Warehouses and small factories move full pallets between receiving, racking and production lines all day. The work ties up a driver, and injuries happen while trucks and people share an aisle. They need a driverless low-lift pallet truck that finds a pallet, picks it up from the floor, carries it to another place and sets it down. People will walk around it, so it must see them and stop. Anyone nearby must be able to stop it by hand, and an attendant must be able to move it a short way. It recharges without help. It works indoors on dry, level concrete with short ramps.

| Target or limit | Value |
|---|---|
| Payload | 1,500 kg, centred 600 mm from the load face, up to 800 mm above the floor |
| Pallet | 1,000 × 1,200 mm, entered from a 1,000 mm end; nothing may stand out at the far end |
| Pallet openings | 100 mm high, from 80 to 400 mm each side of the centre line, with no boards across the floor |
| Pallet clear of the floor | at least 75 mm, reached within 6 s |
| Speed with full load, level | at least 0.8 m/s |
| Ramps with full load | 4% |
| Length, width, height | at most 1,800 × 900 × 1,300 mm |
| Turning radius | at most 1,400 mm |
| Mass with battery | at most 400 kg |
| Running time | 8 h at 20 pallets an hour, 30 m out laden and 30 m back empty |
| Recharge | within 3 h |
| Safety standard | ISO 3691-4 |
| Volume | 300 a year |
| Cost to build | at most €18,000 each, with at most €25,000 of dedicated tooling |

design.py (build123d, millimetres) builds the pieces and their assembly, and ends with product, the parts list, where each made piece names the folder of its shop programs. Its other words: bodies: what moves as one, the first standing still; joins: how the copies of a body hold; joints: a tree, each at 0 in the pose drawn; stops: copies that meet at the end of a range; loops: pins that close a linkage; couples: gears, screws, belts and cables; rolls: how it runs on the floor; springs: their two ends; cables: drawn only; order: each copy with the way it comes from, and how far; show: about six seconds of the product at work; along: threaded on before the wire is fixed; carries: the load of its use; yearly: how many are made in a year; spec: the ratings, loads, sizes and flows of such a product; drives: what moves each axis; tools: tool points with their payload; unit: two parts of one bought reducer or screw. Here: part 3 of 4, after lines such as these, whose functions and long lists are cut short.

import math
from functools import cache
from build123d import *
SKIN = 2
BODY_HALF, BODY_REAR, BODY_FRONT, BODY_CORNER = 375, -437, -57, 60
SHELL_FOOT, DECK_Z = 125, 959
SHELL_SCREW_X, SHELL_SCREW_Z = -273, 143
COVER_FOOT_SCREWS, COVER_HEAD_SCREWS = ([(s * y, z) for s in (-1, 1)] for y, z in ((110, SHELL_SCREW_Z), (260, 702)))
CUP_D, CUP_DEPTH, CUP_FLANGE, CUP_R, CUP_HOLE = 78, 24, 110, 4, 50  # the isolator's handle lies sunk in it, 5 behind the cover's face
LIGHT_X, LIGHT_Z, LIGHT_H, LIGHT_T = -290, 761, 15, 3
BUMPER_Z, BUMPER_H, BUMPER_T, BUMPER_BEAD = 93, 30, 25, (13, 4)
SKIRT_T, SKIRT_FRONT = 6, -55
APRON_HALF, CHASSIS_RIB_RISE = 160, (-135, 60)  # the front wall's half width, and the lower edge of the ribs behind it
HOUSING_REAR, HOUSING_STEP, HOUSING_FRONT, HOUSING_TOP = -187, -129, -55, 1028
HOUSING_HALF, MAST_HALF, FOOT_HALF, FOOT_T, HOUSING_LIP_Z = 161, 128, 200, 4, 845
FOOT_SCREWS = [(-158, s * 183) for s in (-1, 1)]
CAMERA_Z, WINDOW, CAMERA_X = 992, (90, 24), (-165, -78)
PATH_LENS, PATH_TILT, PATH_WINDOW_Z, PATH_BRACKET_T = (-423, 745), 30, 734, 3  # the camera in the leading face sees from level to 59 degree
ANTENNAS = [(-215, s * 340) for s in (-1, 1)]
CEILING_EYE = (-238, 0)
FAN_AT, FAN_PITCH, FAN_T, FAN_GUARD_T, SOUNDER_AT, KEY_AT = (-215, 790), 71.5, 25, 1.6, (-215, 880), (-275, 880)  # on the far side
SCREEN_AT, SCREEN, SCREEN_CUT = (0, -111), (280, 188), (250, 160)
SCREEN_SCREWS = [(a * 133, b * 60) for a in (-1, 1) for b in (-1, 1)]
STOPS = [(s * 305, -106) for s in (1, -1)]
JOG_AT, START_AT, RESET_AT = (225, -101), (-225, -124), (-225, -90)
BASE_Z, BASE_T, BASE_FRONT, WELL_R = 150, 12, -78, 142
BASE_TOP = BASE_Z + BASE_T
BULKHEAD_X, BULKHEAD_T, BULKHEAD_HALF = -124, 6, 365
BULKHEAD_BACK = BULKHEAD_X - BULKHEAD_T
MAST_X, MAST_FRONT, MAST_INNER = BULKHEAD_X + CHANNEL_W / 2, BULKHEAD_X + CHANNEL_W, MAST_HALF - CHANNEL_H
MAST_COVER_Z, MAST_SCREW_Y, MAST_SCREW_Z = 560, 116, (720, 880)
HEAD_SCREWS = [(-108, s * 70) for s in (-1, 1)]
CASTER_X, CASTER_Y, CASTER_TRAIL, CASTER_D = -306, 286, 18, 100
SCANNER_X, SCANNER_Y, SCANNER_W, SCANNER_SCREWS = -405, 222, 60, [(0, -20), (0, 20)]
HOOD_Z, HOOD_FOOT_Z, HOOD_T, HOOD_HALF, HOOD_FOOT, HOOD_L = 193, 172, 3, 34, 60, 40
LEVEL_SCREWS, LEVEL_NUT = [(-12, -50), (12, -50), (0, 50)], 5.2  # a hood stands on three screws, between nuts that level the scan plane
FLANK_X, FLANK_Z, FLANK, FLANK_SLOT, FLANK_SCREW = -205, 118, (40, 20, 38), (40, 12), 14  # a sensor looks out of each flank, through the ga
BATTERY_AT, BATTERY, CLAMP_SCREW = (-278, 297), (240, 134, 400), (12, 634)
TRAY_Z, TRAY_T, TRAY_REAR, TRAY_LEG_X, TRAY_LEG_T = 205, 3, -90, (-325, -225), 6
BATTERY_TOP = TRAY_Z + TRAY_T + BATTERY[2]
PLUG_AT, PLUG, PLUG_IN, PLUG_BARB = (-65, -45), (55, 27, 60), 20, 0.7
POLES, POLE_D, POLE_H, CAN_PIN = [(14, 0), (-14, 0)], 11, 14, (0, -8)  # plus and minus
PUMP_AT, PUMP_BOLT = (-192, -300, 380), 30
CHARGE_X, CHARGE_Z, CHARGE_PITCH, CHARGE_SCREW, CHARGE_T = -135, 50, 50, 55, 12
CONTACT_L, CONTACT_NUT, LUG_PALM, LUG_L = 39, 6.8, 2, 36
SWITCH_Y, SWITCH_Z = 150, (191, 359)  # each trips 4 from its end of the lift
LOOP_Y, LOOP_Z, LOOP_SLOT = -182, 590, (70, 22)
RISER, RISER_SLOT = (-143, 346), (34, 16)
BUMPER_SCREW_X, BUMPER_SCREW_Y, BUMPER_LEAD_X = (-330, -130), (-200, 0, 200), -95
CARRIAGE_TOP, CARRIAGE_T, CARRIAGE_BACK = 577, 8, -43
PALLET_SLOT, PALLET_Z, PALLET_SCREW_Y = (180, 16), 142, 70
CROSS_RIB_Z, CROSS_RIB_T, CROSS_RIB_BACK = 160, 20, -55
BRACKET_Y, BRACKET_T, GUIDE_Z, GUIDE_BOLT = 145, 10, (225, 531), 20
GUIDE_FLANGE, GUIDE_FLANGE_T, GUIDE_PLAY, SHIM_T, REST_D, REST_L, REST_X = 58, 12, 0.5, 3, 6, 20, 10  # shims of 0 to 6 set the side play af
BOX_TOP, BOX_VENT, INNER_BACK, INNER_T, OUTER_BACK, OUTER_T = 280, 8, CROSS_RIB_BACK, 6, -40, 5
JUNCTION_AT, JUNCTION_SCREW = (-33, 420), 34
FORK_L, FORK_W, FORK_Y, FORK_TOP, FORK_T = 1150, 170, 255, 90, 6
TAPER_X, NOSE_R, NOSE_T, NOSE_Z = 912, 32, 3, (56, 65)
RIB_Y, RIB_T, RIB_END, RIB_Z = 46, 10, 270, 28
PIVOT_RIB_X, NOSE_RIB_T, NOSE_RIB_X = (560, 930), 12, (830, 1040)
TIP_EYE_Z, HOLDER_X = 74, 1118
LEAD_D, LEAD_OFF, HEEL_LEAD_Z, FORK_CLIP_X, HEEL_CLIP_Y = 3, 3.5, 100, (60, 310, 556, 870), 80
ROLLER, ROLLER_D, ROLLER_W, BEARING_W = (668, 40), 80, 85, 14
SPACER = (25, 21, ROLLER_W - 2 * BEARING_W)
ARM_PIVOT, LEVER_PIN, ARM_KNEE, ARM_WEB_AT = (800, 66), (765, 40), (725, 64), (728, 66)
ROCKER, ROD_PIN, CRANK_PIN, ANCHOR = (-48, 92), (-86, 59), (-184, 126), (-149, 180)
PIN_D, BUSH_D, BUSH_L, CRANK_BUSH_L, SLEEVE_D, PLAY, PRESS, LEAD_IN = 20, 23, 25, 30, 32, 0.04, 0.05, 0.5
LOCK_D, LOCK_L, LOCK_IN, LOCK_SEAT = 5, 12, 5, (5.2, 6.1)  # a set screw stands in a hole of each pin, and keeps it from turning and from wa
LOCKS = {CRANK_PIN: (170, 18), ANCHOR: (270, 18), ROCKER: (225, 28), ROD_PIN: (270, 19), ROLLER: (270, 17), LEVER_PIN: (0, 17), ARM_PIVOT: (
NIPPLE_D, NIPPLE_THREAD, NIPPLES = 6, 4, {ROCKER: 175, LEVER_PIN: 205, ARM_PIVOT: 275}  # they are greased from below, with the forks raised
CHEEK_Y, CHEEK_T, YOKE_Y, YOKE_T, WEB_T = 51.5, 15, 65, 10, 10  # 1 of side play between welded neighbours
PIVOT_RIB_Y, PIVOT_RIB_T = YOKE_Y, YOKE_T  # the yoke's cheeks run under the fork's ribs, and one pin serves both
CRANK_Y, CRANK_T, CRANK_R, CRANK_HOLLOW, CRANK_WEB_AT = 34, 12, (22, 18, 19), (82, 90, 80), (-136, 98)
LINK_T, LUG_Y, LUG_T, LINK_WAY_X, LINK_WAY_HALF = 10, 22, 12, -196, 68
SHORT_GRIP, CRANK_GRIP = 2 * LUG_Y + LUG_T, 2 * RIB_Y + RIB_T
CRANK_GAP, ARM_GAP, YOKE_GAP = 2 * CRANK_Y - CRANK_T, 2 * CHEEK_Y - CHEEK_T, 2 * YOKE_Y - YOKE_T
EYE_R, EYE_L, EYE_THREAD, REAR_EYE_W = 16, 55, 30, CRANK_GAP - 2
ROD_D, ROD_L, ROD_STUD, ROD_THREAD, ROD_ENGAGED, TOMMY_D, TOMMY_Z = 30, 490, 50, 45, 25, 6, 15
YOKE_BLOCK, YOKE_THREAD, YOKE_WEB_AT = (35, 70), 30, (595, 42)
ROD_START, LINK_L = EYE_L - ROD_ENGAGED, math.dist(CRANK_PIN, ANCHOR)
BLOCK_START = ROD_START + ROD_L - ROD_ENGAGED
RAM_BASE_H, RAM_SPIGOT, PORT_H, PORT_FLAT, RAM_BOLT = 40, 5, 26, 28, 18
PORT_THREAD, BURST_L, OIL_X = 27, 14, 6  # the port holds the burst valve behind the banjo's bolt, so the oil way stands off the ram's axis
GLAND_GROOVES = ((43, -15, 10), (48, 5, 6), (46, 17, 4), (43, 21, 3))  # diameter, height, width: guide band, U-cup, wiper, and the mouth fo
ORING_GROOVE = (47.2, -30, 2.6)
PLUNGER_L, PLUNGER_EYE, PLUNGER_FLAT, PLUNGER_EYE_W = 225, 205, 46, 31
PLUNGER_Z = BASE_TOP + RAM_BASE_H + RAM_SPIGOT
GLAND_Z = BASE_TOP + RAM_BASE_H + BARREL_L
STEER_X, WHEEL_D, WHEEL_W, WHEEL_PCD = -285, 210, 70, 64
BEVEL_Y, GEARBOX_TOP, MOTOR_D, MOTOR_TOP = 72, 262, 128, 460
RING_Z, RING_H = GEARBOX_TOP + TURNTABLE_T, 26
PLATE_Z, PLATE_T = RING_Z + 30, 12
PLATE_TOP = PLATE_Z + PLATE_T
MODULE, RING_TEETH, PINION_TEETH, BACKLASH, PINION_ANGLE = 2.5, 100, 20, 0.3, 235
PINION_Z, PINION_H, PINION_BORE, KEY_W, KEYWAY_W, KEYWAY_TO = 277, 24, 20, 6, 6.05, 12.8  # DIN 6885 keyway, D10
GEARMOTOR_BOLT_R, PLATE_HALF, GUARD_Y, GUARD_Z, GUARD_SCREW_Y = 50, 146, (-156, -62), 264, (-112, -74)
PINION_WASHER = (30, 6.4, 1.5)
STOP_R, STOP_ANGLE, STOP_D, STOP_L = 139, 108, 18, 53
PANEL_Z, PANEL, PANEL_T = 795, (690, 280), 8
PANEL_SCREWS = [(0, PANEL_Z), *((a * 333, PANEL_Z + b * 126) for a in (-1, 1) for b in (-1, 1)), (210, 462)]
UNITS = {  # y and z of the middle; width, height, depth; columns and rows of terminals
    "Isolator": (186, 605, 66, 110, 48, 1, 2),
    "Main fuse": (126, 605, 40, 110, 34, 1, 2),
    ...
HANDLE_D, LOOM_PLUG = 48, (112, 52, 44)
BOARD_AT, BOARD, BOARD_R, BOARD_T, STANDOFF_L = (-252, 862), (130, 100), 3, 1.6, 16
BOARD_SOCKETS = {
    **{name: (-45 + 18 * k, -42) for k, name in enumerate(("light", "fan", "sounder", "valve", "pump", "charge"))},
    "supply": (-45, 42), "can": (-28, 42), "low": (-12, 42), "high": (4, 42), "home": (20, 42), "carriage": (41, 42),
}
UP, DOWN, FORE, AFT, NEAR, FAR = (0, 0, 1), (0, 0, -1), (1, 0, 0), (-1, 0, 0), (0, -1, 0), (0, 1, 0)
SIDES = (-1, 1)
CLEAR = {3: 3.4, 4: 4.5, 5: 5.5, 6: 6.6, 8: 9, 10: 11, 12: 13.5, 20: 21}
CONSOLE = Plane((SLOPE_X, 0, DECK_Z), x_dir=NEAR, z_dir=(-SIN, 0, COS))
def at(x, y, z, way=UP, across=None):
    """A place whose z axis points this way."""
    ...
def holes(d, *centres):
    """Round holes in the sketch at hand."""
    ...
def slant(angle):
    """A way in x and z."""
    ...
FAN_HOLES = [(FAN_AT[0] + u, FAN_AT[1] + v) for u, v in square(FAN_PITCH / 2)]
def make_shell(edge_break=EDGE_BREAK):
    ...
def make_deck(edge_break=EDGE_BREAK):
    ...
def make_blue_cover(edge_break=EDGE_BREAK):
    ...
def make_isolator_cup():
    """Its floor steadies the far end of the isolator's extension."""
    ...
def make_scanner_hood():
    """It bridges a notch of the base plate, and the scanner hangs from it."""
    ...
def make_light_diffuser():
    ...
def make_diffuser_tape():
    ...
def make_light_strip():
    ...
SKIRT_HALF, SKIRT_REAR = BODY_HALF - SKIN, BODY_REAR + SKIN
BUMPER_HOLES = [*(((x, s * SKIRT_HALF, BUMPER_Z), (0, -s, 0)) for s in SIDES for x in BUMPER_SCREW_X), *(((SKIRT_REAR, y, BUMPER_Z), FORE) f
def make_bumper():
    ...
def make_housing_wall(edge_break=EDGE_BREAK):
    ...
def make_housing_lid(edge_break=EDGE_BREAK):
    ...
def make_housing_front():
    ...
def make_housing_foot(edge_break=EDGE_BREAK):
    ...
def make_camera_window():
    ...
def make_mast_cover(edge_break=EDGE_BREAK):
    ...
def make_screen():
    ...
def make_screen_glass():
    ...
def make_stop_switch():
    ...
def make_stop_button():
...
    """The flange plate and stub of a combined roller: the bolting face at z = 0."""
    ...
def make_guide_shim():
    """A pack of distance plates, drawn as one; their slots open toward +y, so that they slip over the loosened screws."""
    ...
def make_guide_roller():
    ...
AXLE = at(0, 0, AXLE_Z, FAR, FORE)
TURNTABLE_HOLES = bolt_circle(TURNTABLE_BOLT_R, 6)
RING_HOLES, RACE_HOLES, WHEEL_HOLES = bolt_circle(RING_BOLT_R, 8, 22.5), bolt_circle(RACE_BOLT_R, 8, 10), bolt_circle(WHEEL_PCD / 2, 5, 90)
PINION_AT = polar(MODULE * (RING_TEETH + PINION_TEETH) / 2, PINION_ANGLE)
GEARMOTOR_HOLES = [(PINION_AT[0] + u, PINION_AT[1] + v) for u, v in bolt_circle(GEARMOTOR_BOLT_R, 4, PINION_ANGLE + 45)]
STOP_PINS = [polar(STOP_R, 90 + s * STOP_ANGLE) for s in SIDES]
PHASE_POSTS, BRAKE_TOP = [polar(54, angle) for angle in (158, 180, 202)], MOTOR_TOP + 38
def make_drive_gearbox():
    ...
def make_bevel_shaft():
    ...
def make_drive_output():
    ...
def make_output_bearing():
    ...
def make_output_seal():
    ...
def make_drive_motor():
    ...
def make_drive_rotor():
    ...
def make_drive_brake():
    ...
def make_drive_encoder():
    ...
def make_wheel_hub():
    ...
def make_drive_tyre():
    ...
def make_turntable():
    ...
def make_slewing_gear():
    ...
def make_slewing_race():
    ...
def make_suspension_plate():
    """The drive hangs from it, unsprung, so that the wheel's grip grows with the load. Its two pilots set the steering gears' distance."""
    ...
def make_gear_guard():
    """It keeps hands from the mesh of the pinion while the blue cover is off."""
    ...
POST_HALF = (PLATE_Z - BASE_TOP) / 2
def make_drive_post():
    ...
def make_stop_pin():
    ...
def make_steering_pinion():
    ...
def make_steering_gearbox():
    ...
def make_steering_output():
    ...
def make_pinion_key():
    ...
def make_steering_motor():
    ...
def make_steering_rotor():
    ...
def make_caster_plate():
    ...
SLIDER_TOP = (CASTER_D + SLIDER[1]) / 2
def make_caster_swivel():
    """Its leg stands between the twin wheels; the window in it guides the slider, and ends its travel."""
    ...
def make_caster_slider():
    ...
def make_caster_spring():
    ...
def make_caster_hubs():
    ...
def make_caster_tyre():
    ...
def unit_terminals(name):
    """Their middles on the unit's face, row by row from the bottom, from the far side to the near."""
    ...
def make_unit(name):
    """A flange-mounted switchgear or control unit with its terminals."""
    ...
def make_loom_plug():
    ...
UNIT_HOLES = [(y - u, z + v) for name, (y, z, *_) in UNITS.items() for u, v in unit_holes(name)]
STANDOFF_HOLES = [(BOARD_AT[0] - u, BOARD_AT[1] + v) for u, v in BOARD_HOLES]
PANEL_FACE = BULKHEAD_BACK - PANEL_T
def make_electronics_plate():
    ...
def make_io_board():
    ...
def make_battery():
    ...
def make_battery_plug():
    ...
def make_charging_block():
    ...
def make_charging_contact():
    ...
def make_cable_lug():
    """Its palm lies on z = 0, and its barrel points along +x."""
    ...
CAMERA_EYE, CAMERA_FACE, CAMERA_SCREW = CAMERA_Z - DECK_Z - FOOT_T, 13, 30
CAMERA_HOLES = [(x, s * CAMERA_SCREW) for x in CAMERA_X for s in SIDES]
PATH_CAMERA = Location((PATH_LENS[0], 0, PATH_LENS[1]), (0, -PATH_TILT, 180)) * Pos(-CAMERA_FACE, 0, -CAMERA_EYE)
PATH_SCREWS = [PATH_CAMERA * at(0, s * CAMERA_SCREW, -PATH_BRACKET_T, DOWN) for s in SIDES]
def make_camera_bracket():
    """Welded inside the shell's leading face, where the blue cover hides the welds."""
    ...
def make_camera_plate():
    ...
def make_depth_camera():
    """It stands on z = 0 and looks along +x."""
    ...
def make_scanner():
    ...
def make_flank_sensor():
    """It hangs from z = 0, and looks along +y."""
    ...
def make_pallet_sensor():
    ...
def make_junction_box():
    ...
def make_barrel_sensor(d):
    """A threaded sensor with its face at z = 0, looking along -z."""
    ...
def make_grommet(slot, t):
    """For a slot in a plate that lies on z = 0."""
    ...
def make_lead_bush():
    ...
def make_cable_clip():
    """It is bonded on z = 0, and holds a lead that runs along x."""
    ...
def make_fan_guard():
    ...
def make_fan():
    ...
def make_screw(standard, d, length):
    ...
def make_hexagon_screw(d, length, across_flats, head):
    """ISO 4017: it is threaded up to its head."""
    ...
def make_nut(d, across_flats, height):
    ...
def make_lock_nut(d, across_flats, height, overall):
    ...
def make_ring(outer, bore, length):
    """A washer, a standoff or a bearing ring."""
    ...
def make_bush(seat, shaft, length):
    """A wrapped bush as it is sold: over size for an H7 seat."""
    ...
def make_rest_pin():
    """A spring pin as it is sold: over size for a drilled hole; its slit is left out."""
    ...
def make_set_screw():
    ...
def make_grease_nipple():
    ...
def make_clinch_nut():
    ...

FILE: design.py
@cache
def make_circlip():
    with BuildPart() as clip:
        with BuildSketch():
            with Locations((-0.6, 0)):
                Circle(11.5)
            with Locations((10.5, 0)):
                RectangleRounded(6, 11, 1.5)
            holes(CLIP_GROOVE[0], (0, 0))
            holes(2, (11.6, 3.2), (11.6, -3.2))
            Rectangle(15, 2, align=(Align.MIN, Align.CENTER), mode=Mode.SUBTRACT)
        extrude(amount=CLIP_T)
    return clip.part


@cache
def make_o_ring():
    with BuildPart() as ring:
        Torus(24.5, 1)
    return ring.part


# ================================================================ where the copies stand
HERE = Location()
DRIVE = Location((STEER_X, 0, 0))
GEARMOTOR = DRIVE * Location((*PINION_AT, PLATE_TOP), (0, 0, PINION_ANGLE))
PINION = DRIVE * Location((*PINION_AT, PINION_Z), (0, 0, PINION_ANGLE + 180 / PINION_TEETH))
PUMP = Location(PUMP_AT)
ROD_WAY, LINK_WAY = (Vector(b[0] - a[0], 0, b[1] - a[1]).normalized() for a, b in ((ROD_PIN, LEVER_PIN), (CRANK_PIN, ANCHOR)))
LINKS = [y + s * RIB_Y for y in FORKS for s in SIDES]
BATTERY_PLUG = Pos(*BATTERY_AT) * Pos(*PLUG_AT, BATTERY_TOP - PLUG_IN)
RAM_PIN = (MAST_X, PLUNGER_Z + PLUNGER_EYE)
GUIDES = [at(MAST_X, s * (BRACKET_Y - SHIM_T), z, (0, -s, 0), (-s, 0, 0)) for z in GUIDE_Z for s in SIDES]
SHELL_SIDE = BODY_HALF - SKIN
STUDS = [at(CHARGE_X + s * CHARGE_PITCH / 2, SKIRT_HALF, CHARGE_Z, NEAR, UP) for s in SIDES]
LEAD_Y = FORK_Y - FORK_W / 2 + FORK_T + LEAD_OFF
LEAD_CLIPS = [*(at(x, s * (LEAD_Y - LEAD_OFF), TIP_EYE_Z, (0, s, 0), FORE) for s in SIDES for x in FORK_CLIP_X), *(at(-CARRIAGE_T, s * HEEL_CLIP_Y, HEEL_LEAD_Z, AFT, FAR) for s in SIDES)]


def pivot(point, y, way=FAR, across=FORE):
    """A place on a cross axis of the linkage."""
    return at(point[0], y, point[1], way, across)


def both_ends(point, y, half):
    """The two places at this distance from the middle of a cross axis, looking outward."""
    return [pivot(point, y + s * half, (0, s, 0)) for s in SIDES]


def on_pin(point, y):
    """Its x axis points at the set screw, and its z axis to that screw's plate: the far one, but of a fork's ribs the outer, which carries less."""
    return pivot(point, y, NEAR if point == ROCKER and y < 0 else FAR, slant(LOCKS[point][0]))


def on_hub(point, y):
    """Its x axis points at the grease nipple."""
    return pivot(point, y, FAR, slant(NIPPLES[point]))


def on_rod(y, distance, way=1):
    return at(*(Vector(ROD_PIN[0], y, ROD_PIN[1]) + ROD_WAY * distance), ROD_WAY * way, FAR)


def on_console(point, height=0, way=UP):
    return CONSOLE.location * at(*tuple(point)[:2], height, way, FORE)


def on_plate(y, z, height=0):
    return at(PANEL_FACE - height, y, z, AFT, NEAR)


def on_unit(name):
    return on_plate(*UNITS[name][:2])


CRANK_PINS = [(point, y) for point in (CRANK_PIN, ANCHOR) for y in FORKS]
CLIPPED_PINS = [(RAM_PIN, 0, SHORT_GRIP), *((*p, CRANK_GRIP) for p in CRANK_PINS)]
LOCK_PLATES = {CRANK_PIN: CRANK_Y, ANCHOR: CRANK_Y, ROCKER: RIB_Y, ROD_PIN: CRANK_Y, ROLLER: CHEEK_Y, LEVER_PIN: YOKE_Y, ARM_PIVOT: PIVOT_RIB_Y}
NIPPLE_PLACES = [*(on_hub(point, y) * at(SLEEVE_D / 2, 0, 0, FORE) for point in NIPPLES for y in FORKS), *(pivot(ROD_PIN, y, FAR, ROD_WAY) * at(0, EYE_R, 0, FAR) for y in FORKS)]
CONTROLS = [*STOPS, JOG_AT, START_AT, RESET_AT]

if __name__ == "__main__":
    assembly = Compound(children=[
        HERE * make_base_plate(),  # Base plate-1
        HERE * make_skirt(),  # Skirt-1
        HERE * make_apron(),  # Apron-1
        *[Pos(0, s * (APRON_HALF - SKIRT_T / 2)) * make_chassis_rib() for s in SIDES],  # Chassis rib
        HERE * make_bulkhead(),  # Bulkhead-1
        Pos(MAST_X, -MAST_INNER, BASE_TOP) * make_mast_channel(-1),  # Near mast channel-1
        Pos(MAST_X, MAST_INNER, BASE_TOP) * make_mast_channel(1),  # Far mast channel-1
        HERE * make_mast_head(),  # Mast head-1
        *[Pos(0, y + s * CRANK_Y) * make_anchor_lug() for y in FORKS for s in SIDES],  # Anchor lug
        *[Pos(x, BATTERY_AT[1], BASE_TOP) * make_tray_leg() for x in TRAY_LEG_X],  # Tray leg
        Pos(*BATTERY_AT, TRAY_Z) * make_battery_tray(),  # Battery tray-1

        HERE * make_shell(),  # Shell-1
        HERE * make_deck(),  # Deck-1
        HERE * make_blue_cover(),  # Blue cover-1
        at(BODY_REAR + CUP_DEPTH, *UNITS["Isolator"][:2], AFT) * make_isolator_cup(),  # Isolator cup-1
        HERE * make_light_diffuser(),  # Light diffuser-1
        HERE * make_diffuser_tape(),  # Diffuser tape-1
        HERE * make_light_strip(),  # Light strip-1
        HERE * make_bumper(),  # Bumper-1
        HERE * make_housing_foot(),  # Housing foot-1
        HERE * make_housing_wall(),  # Housing wall-1
        HERE * make_housing_front(),  # Housing front-1
        HERE * make_housing_lid(),  # Housing lid-1
        *[at(x, 0, z, way, FAR) * make_camera_window() for x, z, way in ((HOUSING_REAR + SKIN, CAMERA_Z, FORE), (HOUSING_FRONT - SKIN, CAMERA_Z, AFT), (SKIRT_REAR, PATH_WINDOW_Z, FORE))],  # Camera window
        HERE * make_mast_cover(),  # Mast cover-1
        *[at(SHELL_SCREW_X, s * BODY_HALF, SHELL_SCREW_Z, (0, s, 0)) * make_screw("ISO7380", 6, 10) for s in SIDES],  # Shell screw
        *[at(BODY_REAR - SKIN, *p, AFT) * make_screw("ISO7380", 6, 10) for p in (*COVER_FOOT_SCREWS, *COVER_HEAD_SCREWS)],  # Cover screw
        *[at(SKIRT_REAR, *p, AFT) * make_ring(16, CLEAR[6], SKIN) for p in COVER_FOOT_SCREWS],  # Cover spacer
        *[at(SKIRT_REAR, *p, FORE) * make_clinch_nut() for p in COVER_HEAD_SCREWS],  # Clinch nut
        *[at(MAST_FRONT + n * SKIN, s * MAST_SCREW_Y, z, FORE) * make_screw("ISO7380", 5, 10) for n, z in enumerate(MAST_SCREW_Z, 1) for s in SIDES],  # Mast screw
        *[at(*p, DECK_Z - SKIN, DOWN) * make_screw("ISO7380", 4, 6) for p in FOOT_SCREWS],  # Housing screw
        *[at(*(Vector(p) + Vector(way) * SKIRT_T), way) * make_screw("ISO7380", 5, 12) for p, way in BUMPER_HOLES],  # Bumper screw

        on_console(SCREEN_AT) * make_screen(),  # Touch screen-1
        on_console(SCREEN_AT) * make_screen_glass(),  # Screen glass-1
        *[on_console(Vector(SCREEN_AT) + p, -SKIN, DOWN) * make_screw("ISO7380", 4, 6) for p in SCREEN_SCREWS],  # Screen screw
        *[on_console(p) * make_stop_switch() for p in STOPS],  # Stop switch
        *[on_console(p) * make_stop_button() for p in STOPS],  # Stop button
        on_console(JOG_AT) * make_jog_stick(),  # Jog stick-1
        on_console(JOG_AT) * make_jog_knob(),  # Jog knob-1
        on_console(START_AT) * make_push_button(),  # Start switch-1
        on_console(START_AT) * make_button_cap(),  # Start button-1
        on_console(RESET_AT) * make_push_button(),  # Reset switch-1
        on_console(RESET_AT) * make_button_cap(),  # Reset button-1
        at(SOUNDER_AT[0], BODY_HALF, SOUNDER_AT[1], FAR) * make_sounder(),  # Sounder-1
        at(KEY_AT[0], BODY_HALF, KEY_AT[1], FAR) * make_key_switch(),  # Key switch-1
        *[place * make_nut(22, 25, 4) for place in (*(on_console(p, -SKIN, DOWN) for p in CONTROLS), *(at(x, SHELL_SIDE, z, NEAR) for x, z in (SOUNDER_AT, KEY_AT)))],  # Ring nut
        *[Pos(*p, DECK_Z) * make_antenna() for p in ANTENNAS],  # Antenna
        *[at(*p, DECK_Z - SKIN, DOWN) * make_nut(6.35, 8, 2) for p in ANTENNAS],  # Antenna nut
        Pos(*CEILING_EYE, DECK_Z) * make_ceiling_camera(),  # Ceiling camera-1
        Pos(*CEILING_EYE, DECK_Z) * make_ceiling_lens(),  # Ceiling lens-1
        at(*CEILING_EYE, DECK_Z - SKIN, DOWN) * make_nut(40, 46, 5),  # Camera nut-1
        at(FAN_AT[0], SHELL_SIDE, FAN_AT[1], NEAR, FORE) * make_fan(),  # Fan-1
        *[at(x, BODY_HALF, z, FAR) * make_screw("ISO7380", 4, 35) for x, z in FAN_HOLES],  # Fan screw
        at(FAN_AT[0], SHELL_SIDE - FAN_T, FAN_AT[1], NEAR, FORE) * make_fan_guard(),  # Fan guard-1
        *[at(x, SHELL_SIDE - FAN_T - FAN_GUARD_T, z, NEAR) * make_lock_nut(4, 7, 3.2, 5) for x, z in FAN_HOLES],  # Fan nut

        HERE * make_carriage_plate(),  # Carriage plate-1
        *[Location(((CARRIAGE_BACK - CARRIAGE_T) / 2, 0, 0), (0, 0, turn)) * make_carriage_side() for turn in (180, 0)],  # Carriage side
        HERE * make_carriage_cap(),  # Carriage cap-1
        HERE * make_cross_rib(),  # Cross rib-1
        *[Pos(0, s * (BRACKET_Y + BRACKET_T + INNER_BOX[0] / 2)) * make_heel_box(*INNER_BOX) for s in SIDES],  # Inner heel box
        *[Pos(0, y) * make_heel_box(*OUTER_BOX) for y in FORKS],  # Outer heel box
        *[Pos(0, s * (BRACKET_Y + BRACKET_T / 2)) * make_roller_bracket() for s in SIDES],  # Roller bracket
        *[Pos(0, s * LUG_Y) * make_ram_lug() for s in SIDES],  # Ram lug
        *[Pos(0, y) * make_fork() for y in FORKS],  # Fork
        *[Pos(0, y) * make_nose_band() for y in FORKS],  # Nose band
        *[Pos(0, y) * make_sensor_holder() for y in FORKS],  # Sensor holder
        *[Pos(0, s * (FORK_Y + RIB_Y)) * make_fork_rib(False) for s in SIDES],  # Fork rib
        *[Pos(0, s * (FORK_Y - RIB_Y)) * make_fork_rib(True) for s in SIDES],  # Inner fork rib
        *[Pos(0, y + s * PIVOT_RIB_Y) * make_pivot_rib() for y in FORKS for s in SIDES],  # Pivot rib
        *[Pos(0, y) * make_nose_rib() for y in FORKS],  # Nose rib
        *[place * make_guide_stub() for place in GUIDES],  # Guide stub
        *[place * make_guide_roller() for place in GUIDES],  # Guide roller
        *[place * Pos(0, 0, -SHIM_T) * make_guide_shim() for place in GUIDES],  # Guide shim
        *[at(x, s * (BRACKET_Y + BRACKET_T), z, (0, s, 0)) * make_screw("ISO4762", 8, 25) for s in SIDES for x, z in GUIDE_HOLES],  # Guide screw
        *[at(x, s * (BRACKET_Y + BRACKET_T - REST_L / 2), z, FAR) * make_rest_pin() for s in SIDES for x, z in REST_HOLES],  # Rest pin

        *[Pos(0, y + s * CRANK_Y) * make_crank_plate() for y in FORKS for s in SIDES],  # Crank plate
        *[pivot(CRANK_WEB_AT, y, UP) * make_web(*CRANK_WEB) for y in FORKS],  # Crank web
        *[on_hub(ROCKER, y) * make_sleeve(CRANK_GAP) for y in FORKS],  # Crank sleeve
        *[place * make_bush(BUSH_D, PIN_D, CRANK_BUSH_L) for y in FORKS for place in both_ends(ROCKER, y, CRANK_Y + CRANK_T / 2 - CRANK_BUSH_L)],  # Crank bush
        *[pivot(CRANK_PIN, y, FAR, LINK_WAY) * make_link() for y in LINKS],  # Link
        *[pivot(point, y - LINK_T / 2) * make_bush(BUSH_D, PIN_D, LINK_T) for y in LINKS for point in (CRANK_PIN, ANCHOR)],  # Link bush
        *[pivot(ROD_PIN, y, FAR, ROD_WAY) * make_rod_eye() for y in FORKS],  # Rear rod eye
        *[place * make_bush(BUSH_D, PIN_D, BUSH_L) for y in FORKS for place in both_ends(ROD_PIN, y, REAR_EYE_W / 2 - LEAD_IN - BUSH_L)],  # Eye bush
        *[on_rod(y, ROD_START + ROD_L / 2) * make_push_rod() for y in FORKS],  # Push rod
        *[on_rod(y, EYE_L) * make_nut(20, 30, 10) for y in FORKS],  # Rod nut
        *[on_rod(y, BLOCK_START, -1) * make_nut(24, 36, 12) for y in FORKS],  # Coarse rod nut
        *[on_rod(y, BLOCK_START) * make_yoke_block() for y in FORKS],  # Yoke block
        *[Pos(0, y + s * YOKE_Y) * make_yoke_cheek() for y in FORKS for s in SIDES],  # Yoke cheek
        *[pivot(YOKE_WEB_AT, y, UP) * make_web(*YOKE_WEB) for y in FORKS],  # Yoke web
        *[Pos(0, y + s * CHEEK_Y) * make_arm_cheek() for y in FORKS for s in SIDES],  # Arm cheek
        *[pivot(ARM_WEB_AT, y, UP) * make_web(*ARM_WEB) for y in FORKS],  # Arm web
        *[on_hub(point, y) * make_sleeve(ARM_GAP) for y in FORKS for point in (ARM_PIVOT, LEVER_PIN)],  # Arm sleeve
        *[pivot(point, y + s * (CHEEK_Y + CHEEK_T / 2), (0, -s, 0)) * make_bush(BUSH_D, PIN_D, BUSH_L) for y in FORKS for s in SIDES for point in (ARM_PIVOT, LEVER_PIN)],  # Arm bush
        *[pivot(ROLLER, y) * make_load_roller() for y in FORKS],  # Load roller
        *[place * make_ring(47, 28.7, BEARING_W) for y in FORKS for place in both_ends(ROLLER, y, SPACER[2] / 2)],  # Bearing outer ring
        *[place * make_ring(28.6, PIN_D, BEARING_W) for y in FORKS for place in both_ends(ROLLER, y, SPACER[2] / 2)],  # Bearing inner ring
        *[pivot(ROLLER, y - SPACER[2] / 2) * make_bearing_spacer() for y in FORKS],  # Bearing spacer
        *[place * make_ring(28, PIN_D + 0.2, 1) for y in FORKS for place in both_ends(ROLLER, y, ROLLER_W / 2)],  # Roller washer
        pivot(RAM_PIN, 0) * make_pin(SHORT_GRIP),  # Short pin-1
        *[on_pin(*p) * make_pin(CRANK_GRIP, CRANK_Y) for p in CRANK_PINS],  # Crank pin
        *[on_pin(ROCKER, y) * make_flush_pin("Rocker pin") for y in FORKS],  # Rocker pin
        *[on_pin(ROD_PIN, y) * make_flush_pin("Rod pin") for y in FORKS],  # Rod pin
        *[on_pin(ROLLER, y) * make_flush_pin("Arm pin") for y in FORKS],  # Arm pin
        *[on_pin(point, y) * make_flush_pin("Pivot pin") for point in (LEVER_PIN, ARM_PIVOT) for y in FORKS],  # Pivot pin
        *[place * make_circlip() for point, y, grip in CLIPPED_PINS for place in both_ends(point, y, grip / 2 + END_PLAY + 0.05)],  # Circlip
        *[on_pin(point, y) * at(PIN_D / 2 - LOCK_IN + LOCK_L, 0, plate, FORE) * make_set_screw() for point, plate in LOCK_PLATES.items() for y in FORKS],  # Lock screw
        *[place * make_grease_nipple() for place in NIPPLE_PLACES],  # Grease nipple

        Pos(MAST_X, 0, BASE_TOP) * make_ram_base(),  # Ram base-1
        Pos(MAST_X, 0, BASE_TOP + RAM_BASE_H) * make_ram_barrel(),  # Ram barrel-1
        Pos(MAST_X, 0, GLAND_Z) * make_ram_gland(),  # Ram gland-1
        Pos(MAST_X, 0, PLUNGER_Z) * make_ram_plunger(),  # Ram plunger-1
        Pos(MAST_X, 0, GLAND_Z + GLAND_GROOVES[0][1]) * make_gland_ring(0),  # Guide band-1
        Pos(MAST_X, 0, GLAND_Z + GLAND_GROOVES[1][1]) * make_gland_ring(1),  # Rod seal-1
        Pos(MAST_X, 0, GLAND_Z + GLAND_GROOVES[2][1]) * make_gland_ring(2),  # Wiper-1
        Pos(MAST_X, 0, GLAND_Z + ORING_GROOVE[1] + ORING_GROOVE[2] / 2) * make_o_ring(),  # Gland O-ring-1
        *[at(*p, BASE_Z, DOWN) * make_screw("ISO4762", 8, 25) for p in RAM_HOLES],  # Ram screw
        *[place * make_banjo(26) for place in (at(MAST_X - PORT_FLAT, 0, BASE_TOP + PORT_H, AFT, NEAR), PUMP * at(42, 50, 0, FAR, DOWN))],  # Banjo
        at(MAST_X - PORT_FLAT + PORT_THREAD, 0, BASE_TOP + PORT_H, AFT, NEAR) * make_burst_valve(),  # Burst valve-1
        PUMP * make_valve_block(),  # Valve block-1
        PUMP * make_pump_motor(),  # Pump motor-1
        PUMP * make_oil_tank(),  # Oil tank-1
        *[PUMP * at(*p, s * (BLOCK_HALF + EAR_T), (0, 0, s)) * make_screw("ISO4762", 6, 16) for s, ears in ((1, MOTOR_EARS), (-1, TANK_EARS)) for p in ears],  # Flange screw
        *[at(BULKHEAD_X, y, z, FORE) * make_screw("ISO4762", 10, 20) for y, z in PUMP_HOLES],  # Pump screw

        DRIVE * make_drive_gearbox(),  # Drive gearbox-1
        DRIVE * make_drive_motor(),  # Drive motor-1
        DRIVE * make_drive_rotor(),  # Drive rotor-1
        DRIVE * make_drive_brake(),  # Drive brake-1
        DRIVE * make_drive_encoder(),  # Drive encoder-1
        DRIVE * Pos(0, BEVEL_Y) * make_bevel_shaft(),  # Bevel shaft-1
        DRIVE * AXLE * make_drive_output(),  # Drive output-1
        *[DRIVE * AXLE * Pos(0, 0, y) * make_output_bearing() for y in (35, 94)],  # Output bearing
        DRIVE * AXLE * Pos(0, 0, 26) * make_output_seal(),  # Output seal-1
        DRIVE * AXLE * make_wheel_hub(),  # Wheel hub-1
        DRIVE * AXLE * make_drive_tyre(),  # Drive tyre-1
        *[DRIVE * AXLE * at(*p, -2, DOWN) * make_screw("ISO4762", 10, 25) for p in WHEEL_HOLES],  # Wheel screw
        DRIVE * Pos(0, 0, GEARBOX_TOP) * make_turntable(),  # Turntable-1
        *[DRIVE * Pos(*p, RING_Z) * make_screw("ISO10642", 8, 25) for p in TURNTABLE_HOLES],  # Turntable screw
        DRIVE * Pos(0, 0, RING_Z) * make_slewing_gear(),  # Slewing gear-1
        DRIVE * Pos(0, 0, RING_Z) * make_slewing_race(),  # Slewing race-1
        *[DRIVE * Pos(*p, RING_Z + RING_H - 10) * make_screw("ISO4762", 8, 25) for p in RING_HOLES],  # Slewing screw
        *[DRIVE * Pos(*p, PLATE_TOP) * make_screw("ISO4762", 8, 25) for p in RACE_HOLES],  # Slewing screw
        DRIVE * Pos(0, 0, PLATE_Z) * make_suspension_plate(),  # Suspension plate-1
        *[DRIVE * Pos(*p, PLATE_TOP) * make_stop_pin() for p in STOP_PINS],  # Stop pin
        GEARMOTOR * make_steering_gearbox(),  # Steering gearbox-1
        GEARMOTOR * make_steering_motor(),  # Steering motor-1
        GEARMOTOR * make_steering_rotor(),  # Steering rotor-1
        PINION * Pos(0, 0, PLATE_TOP - PINION_Z) * make_steering_output(),  # Steering output-1
        PINION * make_pinion_key(),  # Pinion key-1
        PINION * make_steering_pinion(),  # Steering pinion-1
        PINION * at(0, 0, 0, DOWN) * make_ring(*PINION_WASHER),  # Pinion washer-1
        PINION * at(0, 0, -PINION_WASHER[2], DOWN) * make_screw("ISO4762", 6, 16),  # Pinion screw-1
        *[DRIVE * Pos(*p, PLATE_TOP + 10) * make_screw("ISO4762", 6, 20) for p in GEARMOTOR_HOLES],  # Gearmotor screw
        DRIVE * make_gear_guard(),  # Gear guard-1
        *[DRIVE * at(-PLATE_HALF - SKIN, y, PLATE_Z + PLATE_T / 2, AFT) * make_screw("ISO7380", 5, 10) for y in GUARD_SCREW_Y],  # Guard screw
        *[DRIVE * Pos(*p, BASE_TOP + POST_HALF) * make_drive_post() for p in POSTS],  # Drive post

        *[DRIVE * at(*p, z, way) * make_lock_nut(20, 30, 18, 24) for z, way in ((BASE_Z, DOWN), (PLATE_TOP, UP)) for p in POSTS],  # Post nut

        *[place * make_caster_plate() for place in CASTER_PLATES],  # Caster plate
        *[Pos(*p) * make_caster_swivel() for p in CASTERS],  # Caster swivel
        *[Pos(x - CASTER_TRAIL, y, CASTER_D / 2) * make_caster_slider() for x, y in CASTERS],  # Caster slider
        *[Pos(x - CASTER_TRAIL, y, SLIDER_TOP) * make_caster_spring() for x, y in CASTERS],  # Caster spring
        *[pivot((x - CASTER_TRAIL, CASTER_D / 2), y) * make_caster_hubs() for x, y in CASTERS],  # Caster hub
        *[place * make_caster_tyre() for x, y in CASTERS for place in both_ends((x - CASTER_TRAIL, CASTER_D / 2), y, 27.5)],  # Caster tyre
        *[at(*p, BASE_Z - 6, DOWN) * make_screw("ISO4762", 10, 16) for p in CASTER_HOLES],  # Caster screw

        at(*RISER, BASE_Z, UP, FAR) * make_grommet(RISER_SLOT, BASE_T),  # Riser grommet-1
        at(BULKHEAD_BACK, LOOP_Y, LOOP_Z, FORE, UP) * make_grommet(LOOP_SLOT, BULKHEAD_T),  # Loop grommet-1
        at(BUMPER_LEAD_X, SKIRT_HALF - SKIRT_T, BUMPER_Z, NEAR) * make_lead_bush(),  # Lead bush-1
        *[place * make_cable_clip() for place in LEAD_CLIPS],  # Cable clip
        Pos(*BATTERY_AT, TRAY_Z + TRAY_T) * make_battery(),  # Battery-1
        BATTERY_PLUG * make_battery_plug(),  # Battery plug-1
        HERE * make_battery_clamp(),  # Battery clamp-1
        *[at(BULKHEAD_BACK - TRAY_T, y, z, AFT) * make_screw("ISO4762", 6, 10) for y, z in CLAMP_HOLES],  # Clamp screw
        at(CHARGE_X, SKIRT_HALF, CHARGE_Z, FAR, FORE) * make_charging_block(),  # Charging block-1
        *[stud * at(0, 0, -CHARGE_T, DOWN) * make_charging_contact() for stud in STUDS],  # Charging contact
        *[stud * Pos(0, 0, k * CONTACT_NUT) * make_nut(8, 13, CONTACT_NUT) for k in (0, 1) for stud in STUDS],  # Contact nut
        *[stud * Pos(0, 0, 2 * CONTACT_NUT) * make_cable_lug() for stud in STUDS],  # Cable lug
        *[stud * Pos(0, 0, 2 * CONTACT_NUT + LUG_PALM) * make_lock_nut(8, 13, CONTACT_NUT, 9.2) for stud in STUDS],  # Lug nut
        *[at(CHARGE_X + s * CHARGE_SCREW, SKIRT_HALF + CHARGE_T, CHARGE_Z, FAR) * make_screw("ISO7380", 5, 20) for s in SIDES],  # Block screw
        HERE * make_electronics_plate(),  # Electronics plate-1
        *[on_plate(*p) * make_screw("ISO4762", 6, 16) for p in PANEL_SCREWS],  # Plate screw
        on_unit("Main fuse") * make_unit("Main fuse"),  # Main fuse-1
        on_unit("Converter fuse") * make_unit("Converter fuse"),  # Converter fuse-1
        on_unit("Dock fuse") * make_unit("Dock fuse"),  # Dock fuse-1
        on_unit("Charge fuse") * make_unit("Charge fuse"),  # Charge fuse-1
        on_unit("Pump fuse") * make_unit("Pump fuse"),  # Pump fuse-1
        on_unit("Steering fuse") * make_unit("Steering fuse"),  # Steering fuse-1
        on_unit("Isolator") * make_unit("Isolator"),  # Isolator-1
        *[on_unit(name) * make_unit("Main contactor") for name in ("Main contactor", "Pump contactor", "Charge contactor")],  # Contactor
        on_unit("Loom socket") * make_unit("Loom socket"),  # Loom socket-1
        on_unit("Loom socket") * Pos(0, 0, UNITS["Loom socket"][4]) * make_loom_plug(),  # Loom plug-1
        on_unit("Supply diodes") * make_unit("Supply diodes"),  # Supply diodes-1
        on_unit("Precharge unit") * make_unit("Precharge unit"),  # Precharge unit-1
        on_unit("Traction drive") * make_unit("Traction drive"),  # Traction drive-1
        on_unit("Steering drive") * make_unit("Steering drive"),  # Steering drive-1
        on_unit("Converter") * make_unit("Converter"),  # Converter-1
        on_unit("Safety controller") * make_unit("Safety controller"),  # Safety controller-1
        on_unit("Vehicle controller") * make_unit("Vehicle controller"),  # Vehicle controller-1
        on_unit("Vision computer") * make_unit("Vision computer"),  # Vision computer-1
        on_unit("Router") * make_unit("Router"),  # Router-1
        *[on_plate(*p, 3) * make_screw("ISO4762", 4, 10) for p in UNIT_HOLES],  # Unit screw
        *[on_plate(*p, -PANEL_T) * make_ring(4.2, 3, STANDOFF_L) for p in STANDOFF_HOLES],  # Standoff
        on_plate(*BOARD_AT, STANDOFF_L - PANEL_T) * make_io_board(),  # IO board-1
        *[on_plate(*p, STANDOFF_L - PANEL_T + BOARD_T) * make_screw("ISO4762", 3, 8) for p in STANDOFF_HOLES],  # Board screw
        HERE * make_camera_plate(),  # Camera plate-1
        *[place * make_depth_camera() for place in (*(Location((x, 0, DECK_Z + FOOT_T), (0, 0, turn)) for x, turn in zip(CAMERA_X, (180, 0))), PATH_CAMERA)],  # Depth camera
        *[at(*p, DECK_Z, DOWN) * make_screw("ISO10642", 4, 10) for p in CAMERA_HOLES],  # Camera screw
        *[Pos(*p, DECK_Z + FOOT_T) * make_screw("ISO7380", 5, 10) for p in HEAD_SCREWS],  # Head screw
        HERE * make_camera_bracket(),  # Camera bracket-1
        *[place * make_screw("ISO4762", 4, 10) for place in PATH_SCREWS],  # Bracket screw
        *[place * make_scanner_hood() for place in SCANNERS],  # Scanner hood
        *[at(*p, BASE_Z, DOWN) * make_hexagon_screw(6, 35, 10, 4) for p in LEVEL_HOLES],  # Levelling screw
        *[Pos(*p, z) * make_nut(6, 10, LEVEL_NUT) for z in (HOOD_FOOT_Z - LEVEL_NUT, HOOD_FOOT_Z + HOOD_T) for p in LEVEL_HOLES],  # Levelling nut
        *[place * at(0, 0, HOOD_Z, DOWN, FORE) * make_scanner() for place in SCANNERS],  # Scanner
        *[Pos(*p, HOOD_Z + HOOD_T) * make_screw("ISO4762", 4, 10) for p in SCANNER_HOLES],  # Scanner screw
        *[Location((FLANK_X, s * FLANK_Y, BASE_Z), (0, 0, 90 - 90 * s)) * make_flank_sensor() for s in SIDES],  # Flank sensor
        *[at(*p, BASE_Z - FLANK[2], DOWN) * make_screw("ISO4762", 4, 45) for p in FLANK_HOLES],  # Flank screw
        *[place * make_barrel_sensor(12) for place in (*(at(BULKHEAD_X + 1, SWITCH_Y, z, AFT) for z in SWITCH_Z), DRIVE * Pos(0, STOP_R, RING_Z + 2))],  # Proximity switch
        *[place * make_nut(12, 18, 6) for place in (*(at(BULKHEAD_BACK, SWITCH_Y, z, AFT) for z in SWITCH_Z), DRIVE * Pos(0, STOP_R, PLATE_TOP))],  # Switch nut
        *[at(FORK_L - NOSE_T - 2, y, TIP_EYE_Z, AFT) * make_barrel_sensor(8) for y in FORKS],  # Tip sensor
        *[at(x, y, TIP_EYE_Z, way, FAR) * make_nut(8, 13, 4) for x, way in ((HOLDER_X, AFT), (HOLDER_X + FORK_T, FORE)) for y in FORKS],  # Sensor nut
        HERE * make_pallet_sensor(),  # Pallet sensor-1
        *[Pos(-26, s * PALLET_SCREW_Y, CROSS_RIB_Z + CROSS_RIB_T) * make_screw("ISO4762", 5, 30) for s in SIDES],  # Sensor screw
        at(JUNCTION_AT[0], -BRACKET_Y - BRACKET_T, JUNCTION_AT[1], NEAR, FORE) * make_junction_box(),  # Junction box-1
        *[at(x, -BRACKET_Y - BRACKET_T - 3, z, NEAR) * make_screw("ISO4762", 4, 10) for x, z in JUNCTION_HOLES],  # Box screw
    ])


# ================================================================ cables
def run(body, d, *corners):
    """The way of a cable along straight lengths, with a bend of 4.5 diameters at each corner."""
    points = [Vector(p) for p in corners]
    ways = [(b - a).normalized() for a, b in zip(points, points[1:])]
    lengths = [(b - a).length for a, b in zip(points, points[1:])]
    wanted = [0, *(max(4.5 * d * math.tan(math.radians(a.get_angle(b)) / 2), 2 * d) for a, b in zip(ways, ways[1:])), 0]
    room = [min(1, length / (a + b + 0.01)) for length, a, b in zip(lengths, wanted, wanted[1:])]
    stations = [(points[0], ways[0])]
    for k in range(1, len(ways)):
        back = wanted[k] * min(room[k - 1], room[k])
        stations += [(points[k] - ways[k - 1] * back, ways[k - 1]), (points[k] + ways[k] * back, ways[k])]
    stations.append((points[-1], ways[-1]))
    kept = [a for a, b in zip(stations, stations[1:]) if (a[0] - b[0]).length > 1] + stations[-1:]
    return [[body, [round(v, 1) for v in p], [round(v, 3) for v in way]] for p, way in kept]


def terminal(name, k):
    return (on_unit(name) * Pos(*unit_terminals(name)[k], UNITS[name][4] + 8)).position


def socket(name):
    return (on_plate(*BOARD_AT) * Pos(*BOARD_SOCKETS[name], STANDOFF_L - PANEL_T + BOARD_T)).position


def into(end, x):
    """The last two corners of a cable that is plugged in from the rear."""
    return (x, end.Y, end.Z), end


def cable(d, colour, *corners, body="frame"):
    return {"d": d, "finish": f"{colour} rubber", "through": run(body, d, *corners)}


def jumper(d, colour, a, b, x):
    return cable(d, colour, *into(a, x)[::-1], *into(b, x))


def loop(d, colour, body, start, *corners):
    """A cable that rises freely from a moving body to a run on the frame."""
    return {"d": d, "finish": f"{colour} rubber", "through": [[body, list(start), UP], *run("frame", d, *corners)]}


def to_loom(k, d, colour, x, *corners):
    """A lead of the shell, which ends in the loom plug."""
    end = (on_unit("Loom socket") * Pos(13 * (k % 8 - 3.5), 16 * (k // 8) - 8, UNITS["Loom socket"][4] + LOOM_PLUG[2])).position
    return cable(d, colour, *corners, *into(end, x))


def from_console(k, point, depth=36):
    return to_loom(k, 4, "grey", -256 - 5 * k, *(on_console(point, -h).position for h in (depth, depth + 32)))


def from_loom(k, d, colour, end, x):
    start = (on_unit("Loom socket") * Pos(11 * (k - 4.5), 30, 20)).position
    return cable(d, colour, start, start + (0, 0, 40), (x, start.Y, start.Z + 70), *into(end, x))


def from_battery(point, start, rise):
    """The first two corners of a lead of the battery's plug."""
    return [(BATTERY_PLUG * Pos(*point, z)).position for z in (start, PLUG[2] + rise)]


def from_scanner(side, end, x):
    return cable(5, "green", *((SCANNER_X, side * SCANNER_Y, z) for z in (HOOD_Z, 725)), *into(end, x))


def from_flank(side, end, x, *corners):
    back = FLANK_Y - FLANK[1] / 2
    return cable(4, "grey", (FLANK_X, side * back, 132), (FLANK_X, side * (back - 26), 132), *corners, *into(end, x))


def from_switch(name, x, z, *corners):
    """It crosses under the fuses, and rises to the IO board."""
    return cable(4, "grey", *corners, (x, corners[-1][1], z - 90), (x, -185, z - 90), (x, -185, z), (x - 55, -195, z + 60), *into(socket(name), x - 55))


def up_to_junction(y):
    """The last corners of a lead that rises behind the near inner heel box."""
    return (INNER_BACK - 5, y, CROSS_RIB_Z - 25), (INNER_BACK - 5, y, BOX_TOP + 30), (-40, y, BOX_TOP + 70), (-40, y, JUNCTION_FOOT)


def fork_lead(y, *heel):
    inside, behind = math.copysign(LEAD_Y, y), -CARRIAGE_T - LEAD_OFF
    return cable(LEAD_D, "grey", (FORK_L - 48, y, TIP_EYE_Z), (NOSE_RIB_X[1] + 25, y, TIP_EYE_Z), (PIVOT_RIB_X[1] - 5, inside, TIP_EYE_Z), (behind, inside, TIP_EYE_Z), (behind, inside, HEEL_LEAD_Z), *heel, body="carriage")


JUNCTION_FOOT, GEARMOTOR_PLUGS = JUNCTION_AT[1] - 27, [(GEARMOTOR * Pos(0, s * 14, 220)).position for s in SIDES]
PUMP_POSTS = [(PUMP * Pos(-70, s * 22, 168)).position for s in SIDES]
LUG_ENDS = [(stud * Pos(LUG_L, 0, 2 * CONTACT_NUT + 5)).position for stud in STUDS]
SWITCH_END = BULKHEAD_X - 62

# Rails: the battery gives 25.6 V, 200 A (300 A for 30 s) through its plug, the main fuse and the isolator (35 mm2); all peaks together are 262 A.
#   Each thinner branch has its fuse at its root, and is tapped in cable as heavy as that which it leaves.
#   Behind the main contactor: traction drive (60 A, peak 135 A, phases 16 mm2), steering drive (20 A, peak 60 A, 10 mm2, fused at 60 A, phases 6 mm2), pump contactor and pump motor (55 A, 16 mm2, fused at 80 A).
#   The charging contacts reach the battery side of the isolator through the charge contactor (46 A, 16 mm2, fused at 80 A).
#   The converter fuse (30 A), right behind the isolator, feeds the precharge unit, which fills the drives' capacitors before the main contactor closes, and one of two diodes (all 6 mm2).
#   The other diode is fed from the charging contacts through the dock fuse (30 A), so that the dock wakes a flat truck. Both feed the converter, which the key switch turns on.
#   It gives an isolated 24 V, 12 A to the safety controller, vehicle controller, vision computer, router, screen, IO board, and the logic of both drives, which stays up through a stop. Neither pole lies on the frame.
# Traction drive: motor phases, spring brake (through the safety controller) and encoder. Steering drive: motor phases and absolute encoder. Both hang on the vehicle controller's CAN.
# Safety controller: two-channel inputs from both stop buttons, the bumper and both scanners; the reset button, both tip sensors, both flank sensors, and the safety tracks of both encoders.
#   By speed and steering angle it switches the scanners' fields; forks first and in tight turns, where no scanner looks, it allows only 0.3 m/s (ISO 3691-4).
#   It works the precharge unit, the main contactor's coil and the torque-off inputs of both drives. Both cores of the brake's lead (24 V 1 A), and of the lowering valve's,
#   run through its force-guided contacts, one in each channel: a stop cuts drives, pump, valve and brake coil, whatever the drive's own output does.
# IO board: outputs for light strip, fan and sounder; for the lowering valve and the pump and charge contactor coils it switches both cores, and reads them back;
#   inputs for both lift switches, the steering's home switch, and, through the carriage loop, both tip sensors and the pallet sensor.
#   Plugs of unlike pin-out don't swap: JST XH with 2 poles (light, fan, sounder), 3 (switches), 4 (CAN) and 5 (carriage); JST XA with 2 (valve), 3 (pump) and 4 (charge).
# Vision computer: four cameras. Router: both antennas. Vehicle controller: screen, start button, jog stick and the battery's CAN.
# Every lead of the shell passes the loom plug, which lies in the service opening with the isolator, fuses and contactors.
# In the body the leads are tied in looms, and end in crimped lugs under boots, or in keyed plugs; ties, lugs, boots and small plugs are left out
CABLES = [
    cable(11, "red", *from_battery(POLES[0], POLE_H, 58), (-300, 126, 706), *into(terminal("Main fuse", 1), -270)),
    cable(11, "black", *from_battery(POLES[1], POLE_H, 50), *into(terminal("Traction drive", 1), -310)),
    jumper(11, "red", terminal("Main fuse", 0), terminal("Isolator", 1), -245),
    jumper(11, "red", terminal("Isolator", 0), terminal("Main contactor", 0), -286),
    jumper(11, "red", terminal("Main contactor", 3), terminal("Traction drive", 0), -258),
    jumper(11, "red", terminal("Main contactor", 3), terminal("Pump fuse", 0), -276),
    jumper(9, "red", terminal("Pump fuse", 1), terminal("Pump contactor", 0), -256),
    jumper(9, "red", terminal("Pump contactor", 3), PUMP_POSTS[0], -306),
    jumper(9, "black", PUMP_POSTS[1], terminal("Traction drive", 1), -320),
    jumper(11, "red", terminal("Main contactor", 3), terminal("Steering fuse", 0), -294),
    jumper(6, "red", terminal("Steering fuse", 1), terminal("Steering drive", 0), -230),
    jumper(6, "black", terminal("Traction drive", 1), terminal("Steering drive", 1), -298),
    jumper(11, "red", terminal("Isolator", 0), terminal("Converter fuse", 0), -248),
    cable(5, "red", *into(terminal("Converter fuse", 1), -224)[::-1], (-224, 160, 545), *into(terminal("Precharge unit", 0), -224)),
    jumper(5, "red", terminal("Precharge unit", 1), terminal("Traction drive", 0), -226),
    cable(8, "red", LUG_ENDS[0], LUG_ENDS[0] + (0, 0, 16), (RISER[0], RISER[1] - 1, 134), (RISER[0], RISER[1] - 1, 645), (-262, 330, 645), (-262, 110, 645), *into(terminal("Charge contactor", 0), -262)),
    cable(8, "black", LUG_ENDS[1], LUG_ENDS[1] + (0, 0, 16), (RISER[0], RISER[1] + 9, 134), (RISER[0], RISER[1] + 9, 655), (-280, RISER[1] + 9, 655), *into(terminal("Traction drive", 1), -280)),
    jumper(11, "red", terminal("Main fuse", 0), terminal("Charge fuse", 0), -236),
    jumper(8, "red", terminal("Charge fuse", 1), terminal("Charge contactor", 3), -250),
    jumper(8, "red", terminal("Charge contactor", 0), terminal("Dock fuse", 0), -248),
    cable(5, "red", *into(terminal("Converter fuse", 1), -216)[::-1], (-216, 214, 545), (-216, 214, 630), *into(terminal("Supply diodes", 0), -216)),
    cable(5, "red", *into(terminal("Dock fuse", 1), -222)[::-1], (-222, 103, 545), (-222, 103, 660), *into(terminal("Supply diodes", 1), -222)),
    jumper(5, "red", terminal("Supply diodes", 3), terminal("Converter", 3), -230),
    jumper(5, "black", terminal("Traction drive", 1), terminal("Converter", 1), -276),
    *(jumper(4, "black", terminal("Converter", k), end, -238 - 5 * k) for k, end in zip((2, 0, 4, 5, 6, 8), (
        terminal("Safety controller", 3), terminal("Vehicle controller", 0), terminal("Vision computer", 0), terminal("Router", 0), socket("supply"), terminal("Traction drive", 10)))),
    jumper(4, "black", terminal("Traction drive", 11), terminal("Steering drive", 6), -224),
    *(loop(8, "orange", "steering", (STEER_X + x, y, MOTOR_TOP + 18), *into(terminal("Traction drive", k), -335)) for k, (x, y) in enumerate(PHASE_POSTS, 2)),
    jumper(4, "yellow", terminal("Traction drive", 5), terminal("Safety controller", 14), -254),
    loop(4, "yellow", "steering", (STEER_X + 36, 0, BRAKE_TOP), (-272, 20, 700), *into(terminal("Safety controller", 15), -272)),
    loop(5, "green", "steering", (STEER_X, -5, BRAKE_TOP + 36), *into(terminal("Traction drive", 9), -290)),
    loop(5, "green", "steering", (STEER_X, 5, BRAKE_TOP + 36), (STEER_X, 40, 720), *into(terminal("Safety controller", 11), STEER_X)),
    cable(12, "orange", GEARMOTOR_PLUGS[1], *into(terminal("Steering drive", 2), GEARMOTOR_PLUGS[1].X)),
    *(cable(5, "green", GEARMOTOR_PLUGS[0], GEARMOTOR_PLUGS[0] + (0, 0, 130), *into(end, -300)) for end in (terminal("Steering drive", 3), terminal("Safety controller", 12))),
    *(from_console(k, p) for k, p in enumerate(CONTROLS)),
    *(from_console(k, Vector(SCREEN_AT) + (u, -20), 30) for k, u in enumerate((-90, 60), 5)),
    to_loom(7, 4, "green", -262, (*CEILING_EYE, DECK_Z - 36), (*CEILING_EYE, DECK_Z - 80)),
    *(to_loom(k, 3, "black", -280, (*p, DECK_Z - 14), (*p, 915)) for k, p in enumerate(ANTENNAS, 8)),
    to_loom(10, 4, "grey", -252, (LIGHT_X, 1.5 - SHELL_SIDE, LIGHT_Z), (LIGHT_X + 25, 3 - SHELL_SIDE, LIGHT_Z), (-245, -335, 740)),
    to_loom(11, 4, "grey", -290, (FAN_AT[0] - 40, SHELL_SIDE - 14, FAN_AT[1]), (-282, SHELL_SIDE - 14, FAN_AT[1])),
    to_loom(12, 4, "grey", -304, (SOUNDER_AT[0], BODY_HALF - 24, SOUNDER_AT[1]), (SOUNDER_AT[0], 322, SOUNDER_AT[1]), (-310, 290, 815)),
    to_loom(13, 4, "grey", -296, *((KEY_AT[0], BODY_HALF - depth, KEY_AT[1]) for depth in (36, 70))),
    to_loom(14, 4, "green", -312, *((PATH_CAMERA * Pos(0, y, CAMERA_EYE)).position for y in (52, 100))),
    *(from_loom(k, *lead, -238 - 6 * k) for k, lead in enumerate((
        (6, "grey", terminal("Safety controller", 4)), (6, "grey", terminal("Vehicle controller", 4)), (5, "grey", terminal("Converter", 7)), (4, "green", terminal("Vision computer", 3)),
        *((3, "black", terminal("Router", n)) for n in (4, 5)), *((4, "grey", socket(name)) for name in ("light", "fan", "sounder")), (4, "green", terminal("Vision computer", 2))))),
    cable(4, "grey", (BUMPER_LEAD_X, SKIRT_HALF, BUMPER_Z), (BUMPER_LEAD_X, RISER[1] - 10, BUMPER_Z), (RISER[0], RISER[1] - 10, BUMPER_Z + 15), (RISER[0], RISER[1] - 10, 626), (-250, 340, 626), *into(terminal("Safety controller", 0), -254)),
    from_scanner(-1, terminal("Safety controller", 2), -258),
    from_scanner(1, terminal("Safety controller", 1), -272),
    from_flank(-1, terminal("Safety controller", 16), -296, (-180, -317, 132), (-180, -317, 182), (-146, -362, 182), (-146, -362, 570), (-296, -345, 770)),
    from_flank(1, terminal("Safety controller", 17), -264, (RISER[0] - 4, RISER[1] - 6.5, 122), (RISER[0] - 4, RISER[1] - 6.5, 617), (-264, 332, 617)),
    jumper(4, "yellow", terminal("Safety controller", 5), terminal("Main contactor", 1), -240),
    jumper(4, "yellow", terminal("Safety controller", 6), terminal("Precharge unit", 3), -244),
    jumper(4, "yellow", terminal("Safety controller", 7), terminal("Traction drive", 8), -236),
    jumper(4, "yellow", terminal("Safety controller", 8), terminal("Steering drive", 5), -248),
    jumper(4, "grey", terminal("Safety controller", 10), terminal("Vehicle controller", 6), -236),
    jumper(4, "purple", terminal("Vehicle controller", 1), terminal("Traction drive", 6), -226),
    jumper(4, "purple", terminal("Traction drive", 7), terminal("Steering drive", 4), -230),
    jumper(4, "purple", terminal("Vehicle controller", 8), socket("can"), -284),
    cable(4, "purple", *from_battery(CAN_PIN, PLUG[2], 110), *into(terminal("Vehicle controller", 2), -306)),
    jumper(4, "green", terminal("Vehicle controller", 7), terminal("Router", 2), -232),
    jumper(4, "green", terminal("Vision computer", 1), terminal("Router", 1), -216),
    cable(4, "green", (CAMERA_X[0], -52, CAMERA_Z), (CAMERA_X[0], -94, CAMERA_Z), (CAMERA_X[0], -94, 938), (-222, -71, 938), *into(terminal("Vision computer", 5), -222)),
    cable(4, "green", (CAMERA_X[1], -52, CAMERA_Z), (CAMERA_X[1], -102, CAMERA_Z), (-150, -102, CAMERA_Z), (-150, -102, 945), (-282, -60, 945), *into(terminal("Vision computer", 4), -282)),
    cable(4, "grey", (PUMP * Pos(-116, -18)).position, (PUMP * Pos(-145, -18)).position, (-337, -318, 760), *into(terminal("Safety controller", 9), -262)),
    jumper(4, "grey", socket("valve"), terminal("Safety controller", 9), -246),
    jumper(4, "grey", socket("pump"), terminal("Pump contactor", 2), -232),
    jumper(4, "grey", socket("charge"), terminal("Charge contactor", 2), -262),
    from_switch("low", -176, 525, (SWITCH_END, SWITCH_Y, SWITCH_Z[0]), (-206, SWITCH_Y, SWITCH_Z[0]), (-176, 200, SWITCH_Z[0] + 60)),
    from_switch("high", -188, 515, (SWITCH_END, SWITCH_Y, SWITCH_Z[1]), (-208, SWITCH_Y, SWITCH_Z[1])),
    from_switch("home", -200, 505, (STEER_X, STOP_R, RING_Z + 65), (STEER_X, STOP_R, 400)),
    {"d": 8, "finish": "black rubber", "through": [*run("carriage", 8, (-49, LOOP_Y, JUNCTION_FOOT), (-49, LOOP_Y, BOX_TOP + 20), (-108, LOOP_Y, BOX_TOP + 20), (-108, LOOP_Y, BOX_TOP + 70)),
                                                   *run("frame", 8, (-108, LOOP_Y, LOOP_Z - 70), (-108, LOOP_Y, LOOP_Z - 35), (-150, LOOP_Y, LOOP_Z + 40), (-238, LOOP_Y, 650), *into(socket("carriage"), -238))]},
    jumper(4, "yellow", socket("carriage"), terminal("Safety controller", 13), -268),  # the tip sensors' cores branch in the plug
    fork_lead(FORKS[0], *up_to_junction(-175)),
    fork_lead(FORKS[1], (-CARRIAGE_T - LEAD_OFF, -110, HEEL_LEAD_Z), (-45, -170, HEEL_LEAD_Z), *up_to_junction(-170)),
    cable(4, "grey", (-30, -95, PALLET_Z), (-30, -165, PALLET_Z - 7), *up_to_junction(-165), body="carriage"),
    cable(13, "black", (PUMP * Pos(42, 76, -34)).position, (PUMP * Pos(42, 76, -110)).position, (PUMP_AT[0] + 42, -150, BASE_TOP + PORT_H), (MAST_X - PORT_FLAT - 26, -34, BASE_TOP + PORT_H)),  # pressure hose, DN6, 250 bar
]


# ================================================================ the product
def made(name, material, finish, **more):
    return {name: {"folder": name.lower().replace(" ", "_"), "material": material, "finish": finish, **more}}


def bought(name, what, finish=None, grams=None, **more):
    return {name: {"bought": what, **({"finish": finish} if finish else {}), **({"grams": grams} if grams else {}), **more}}
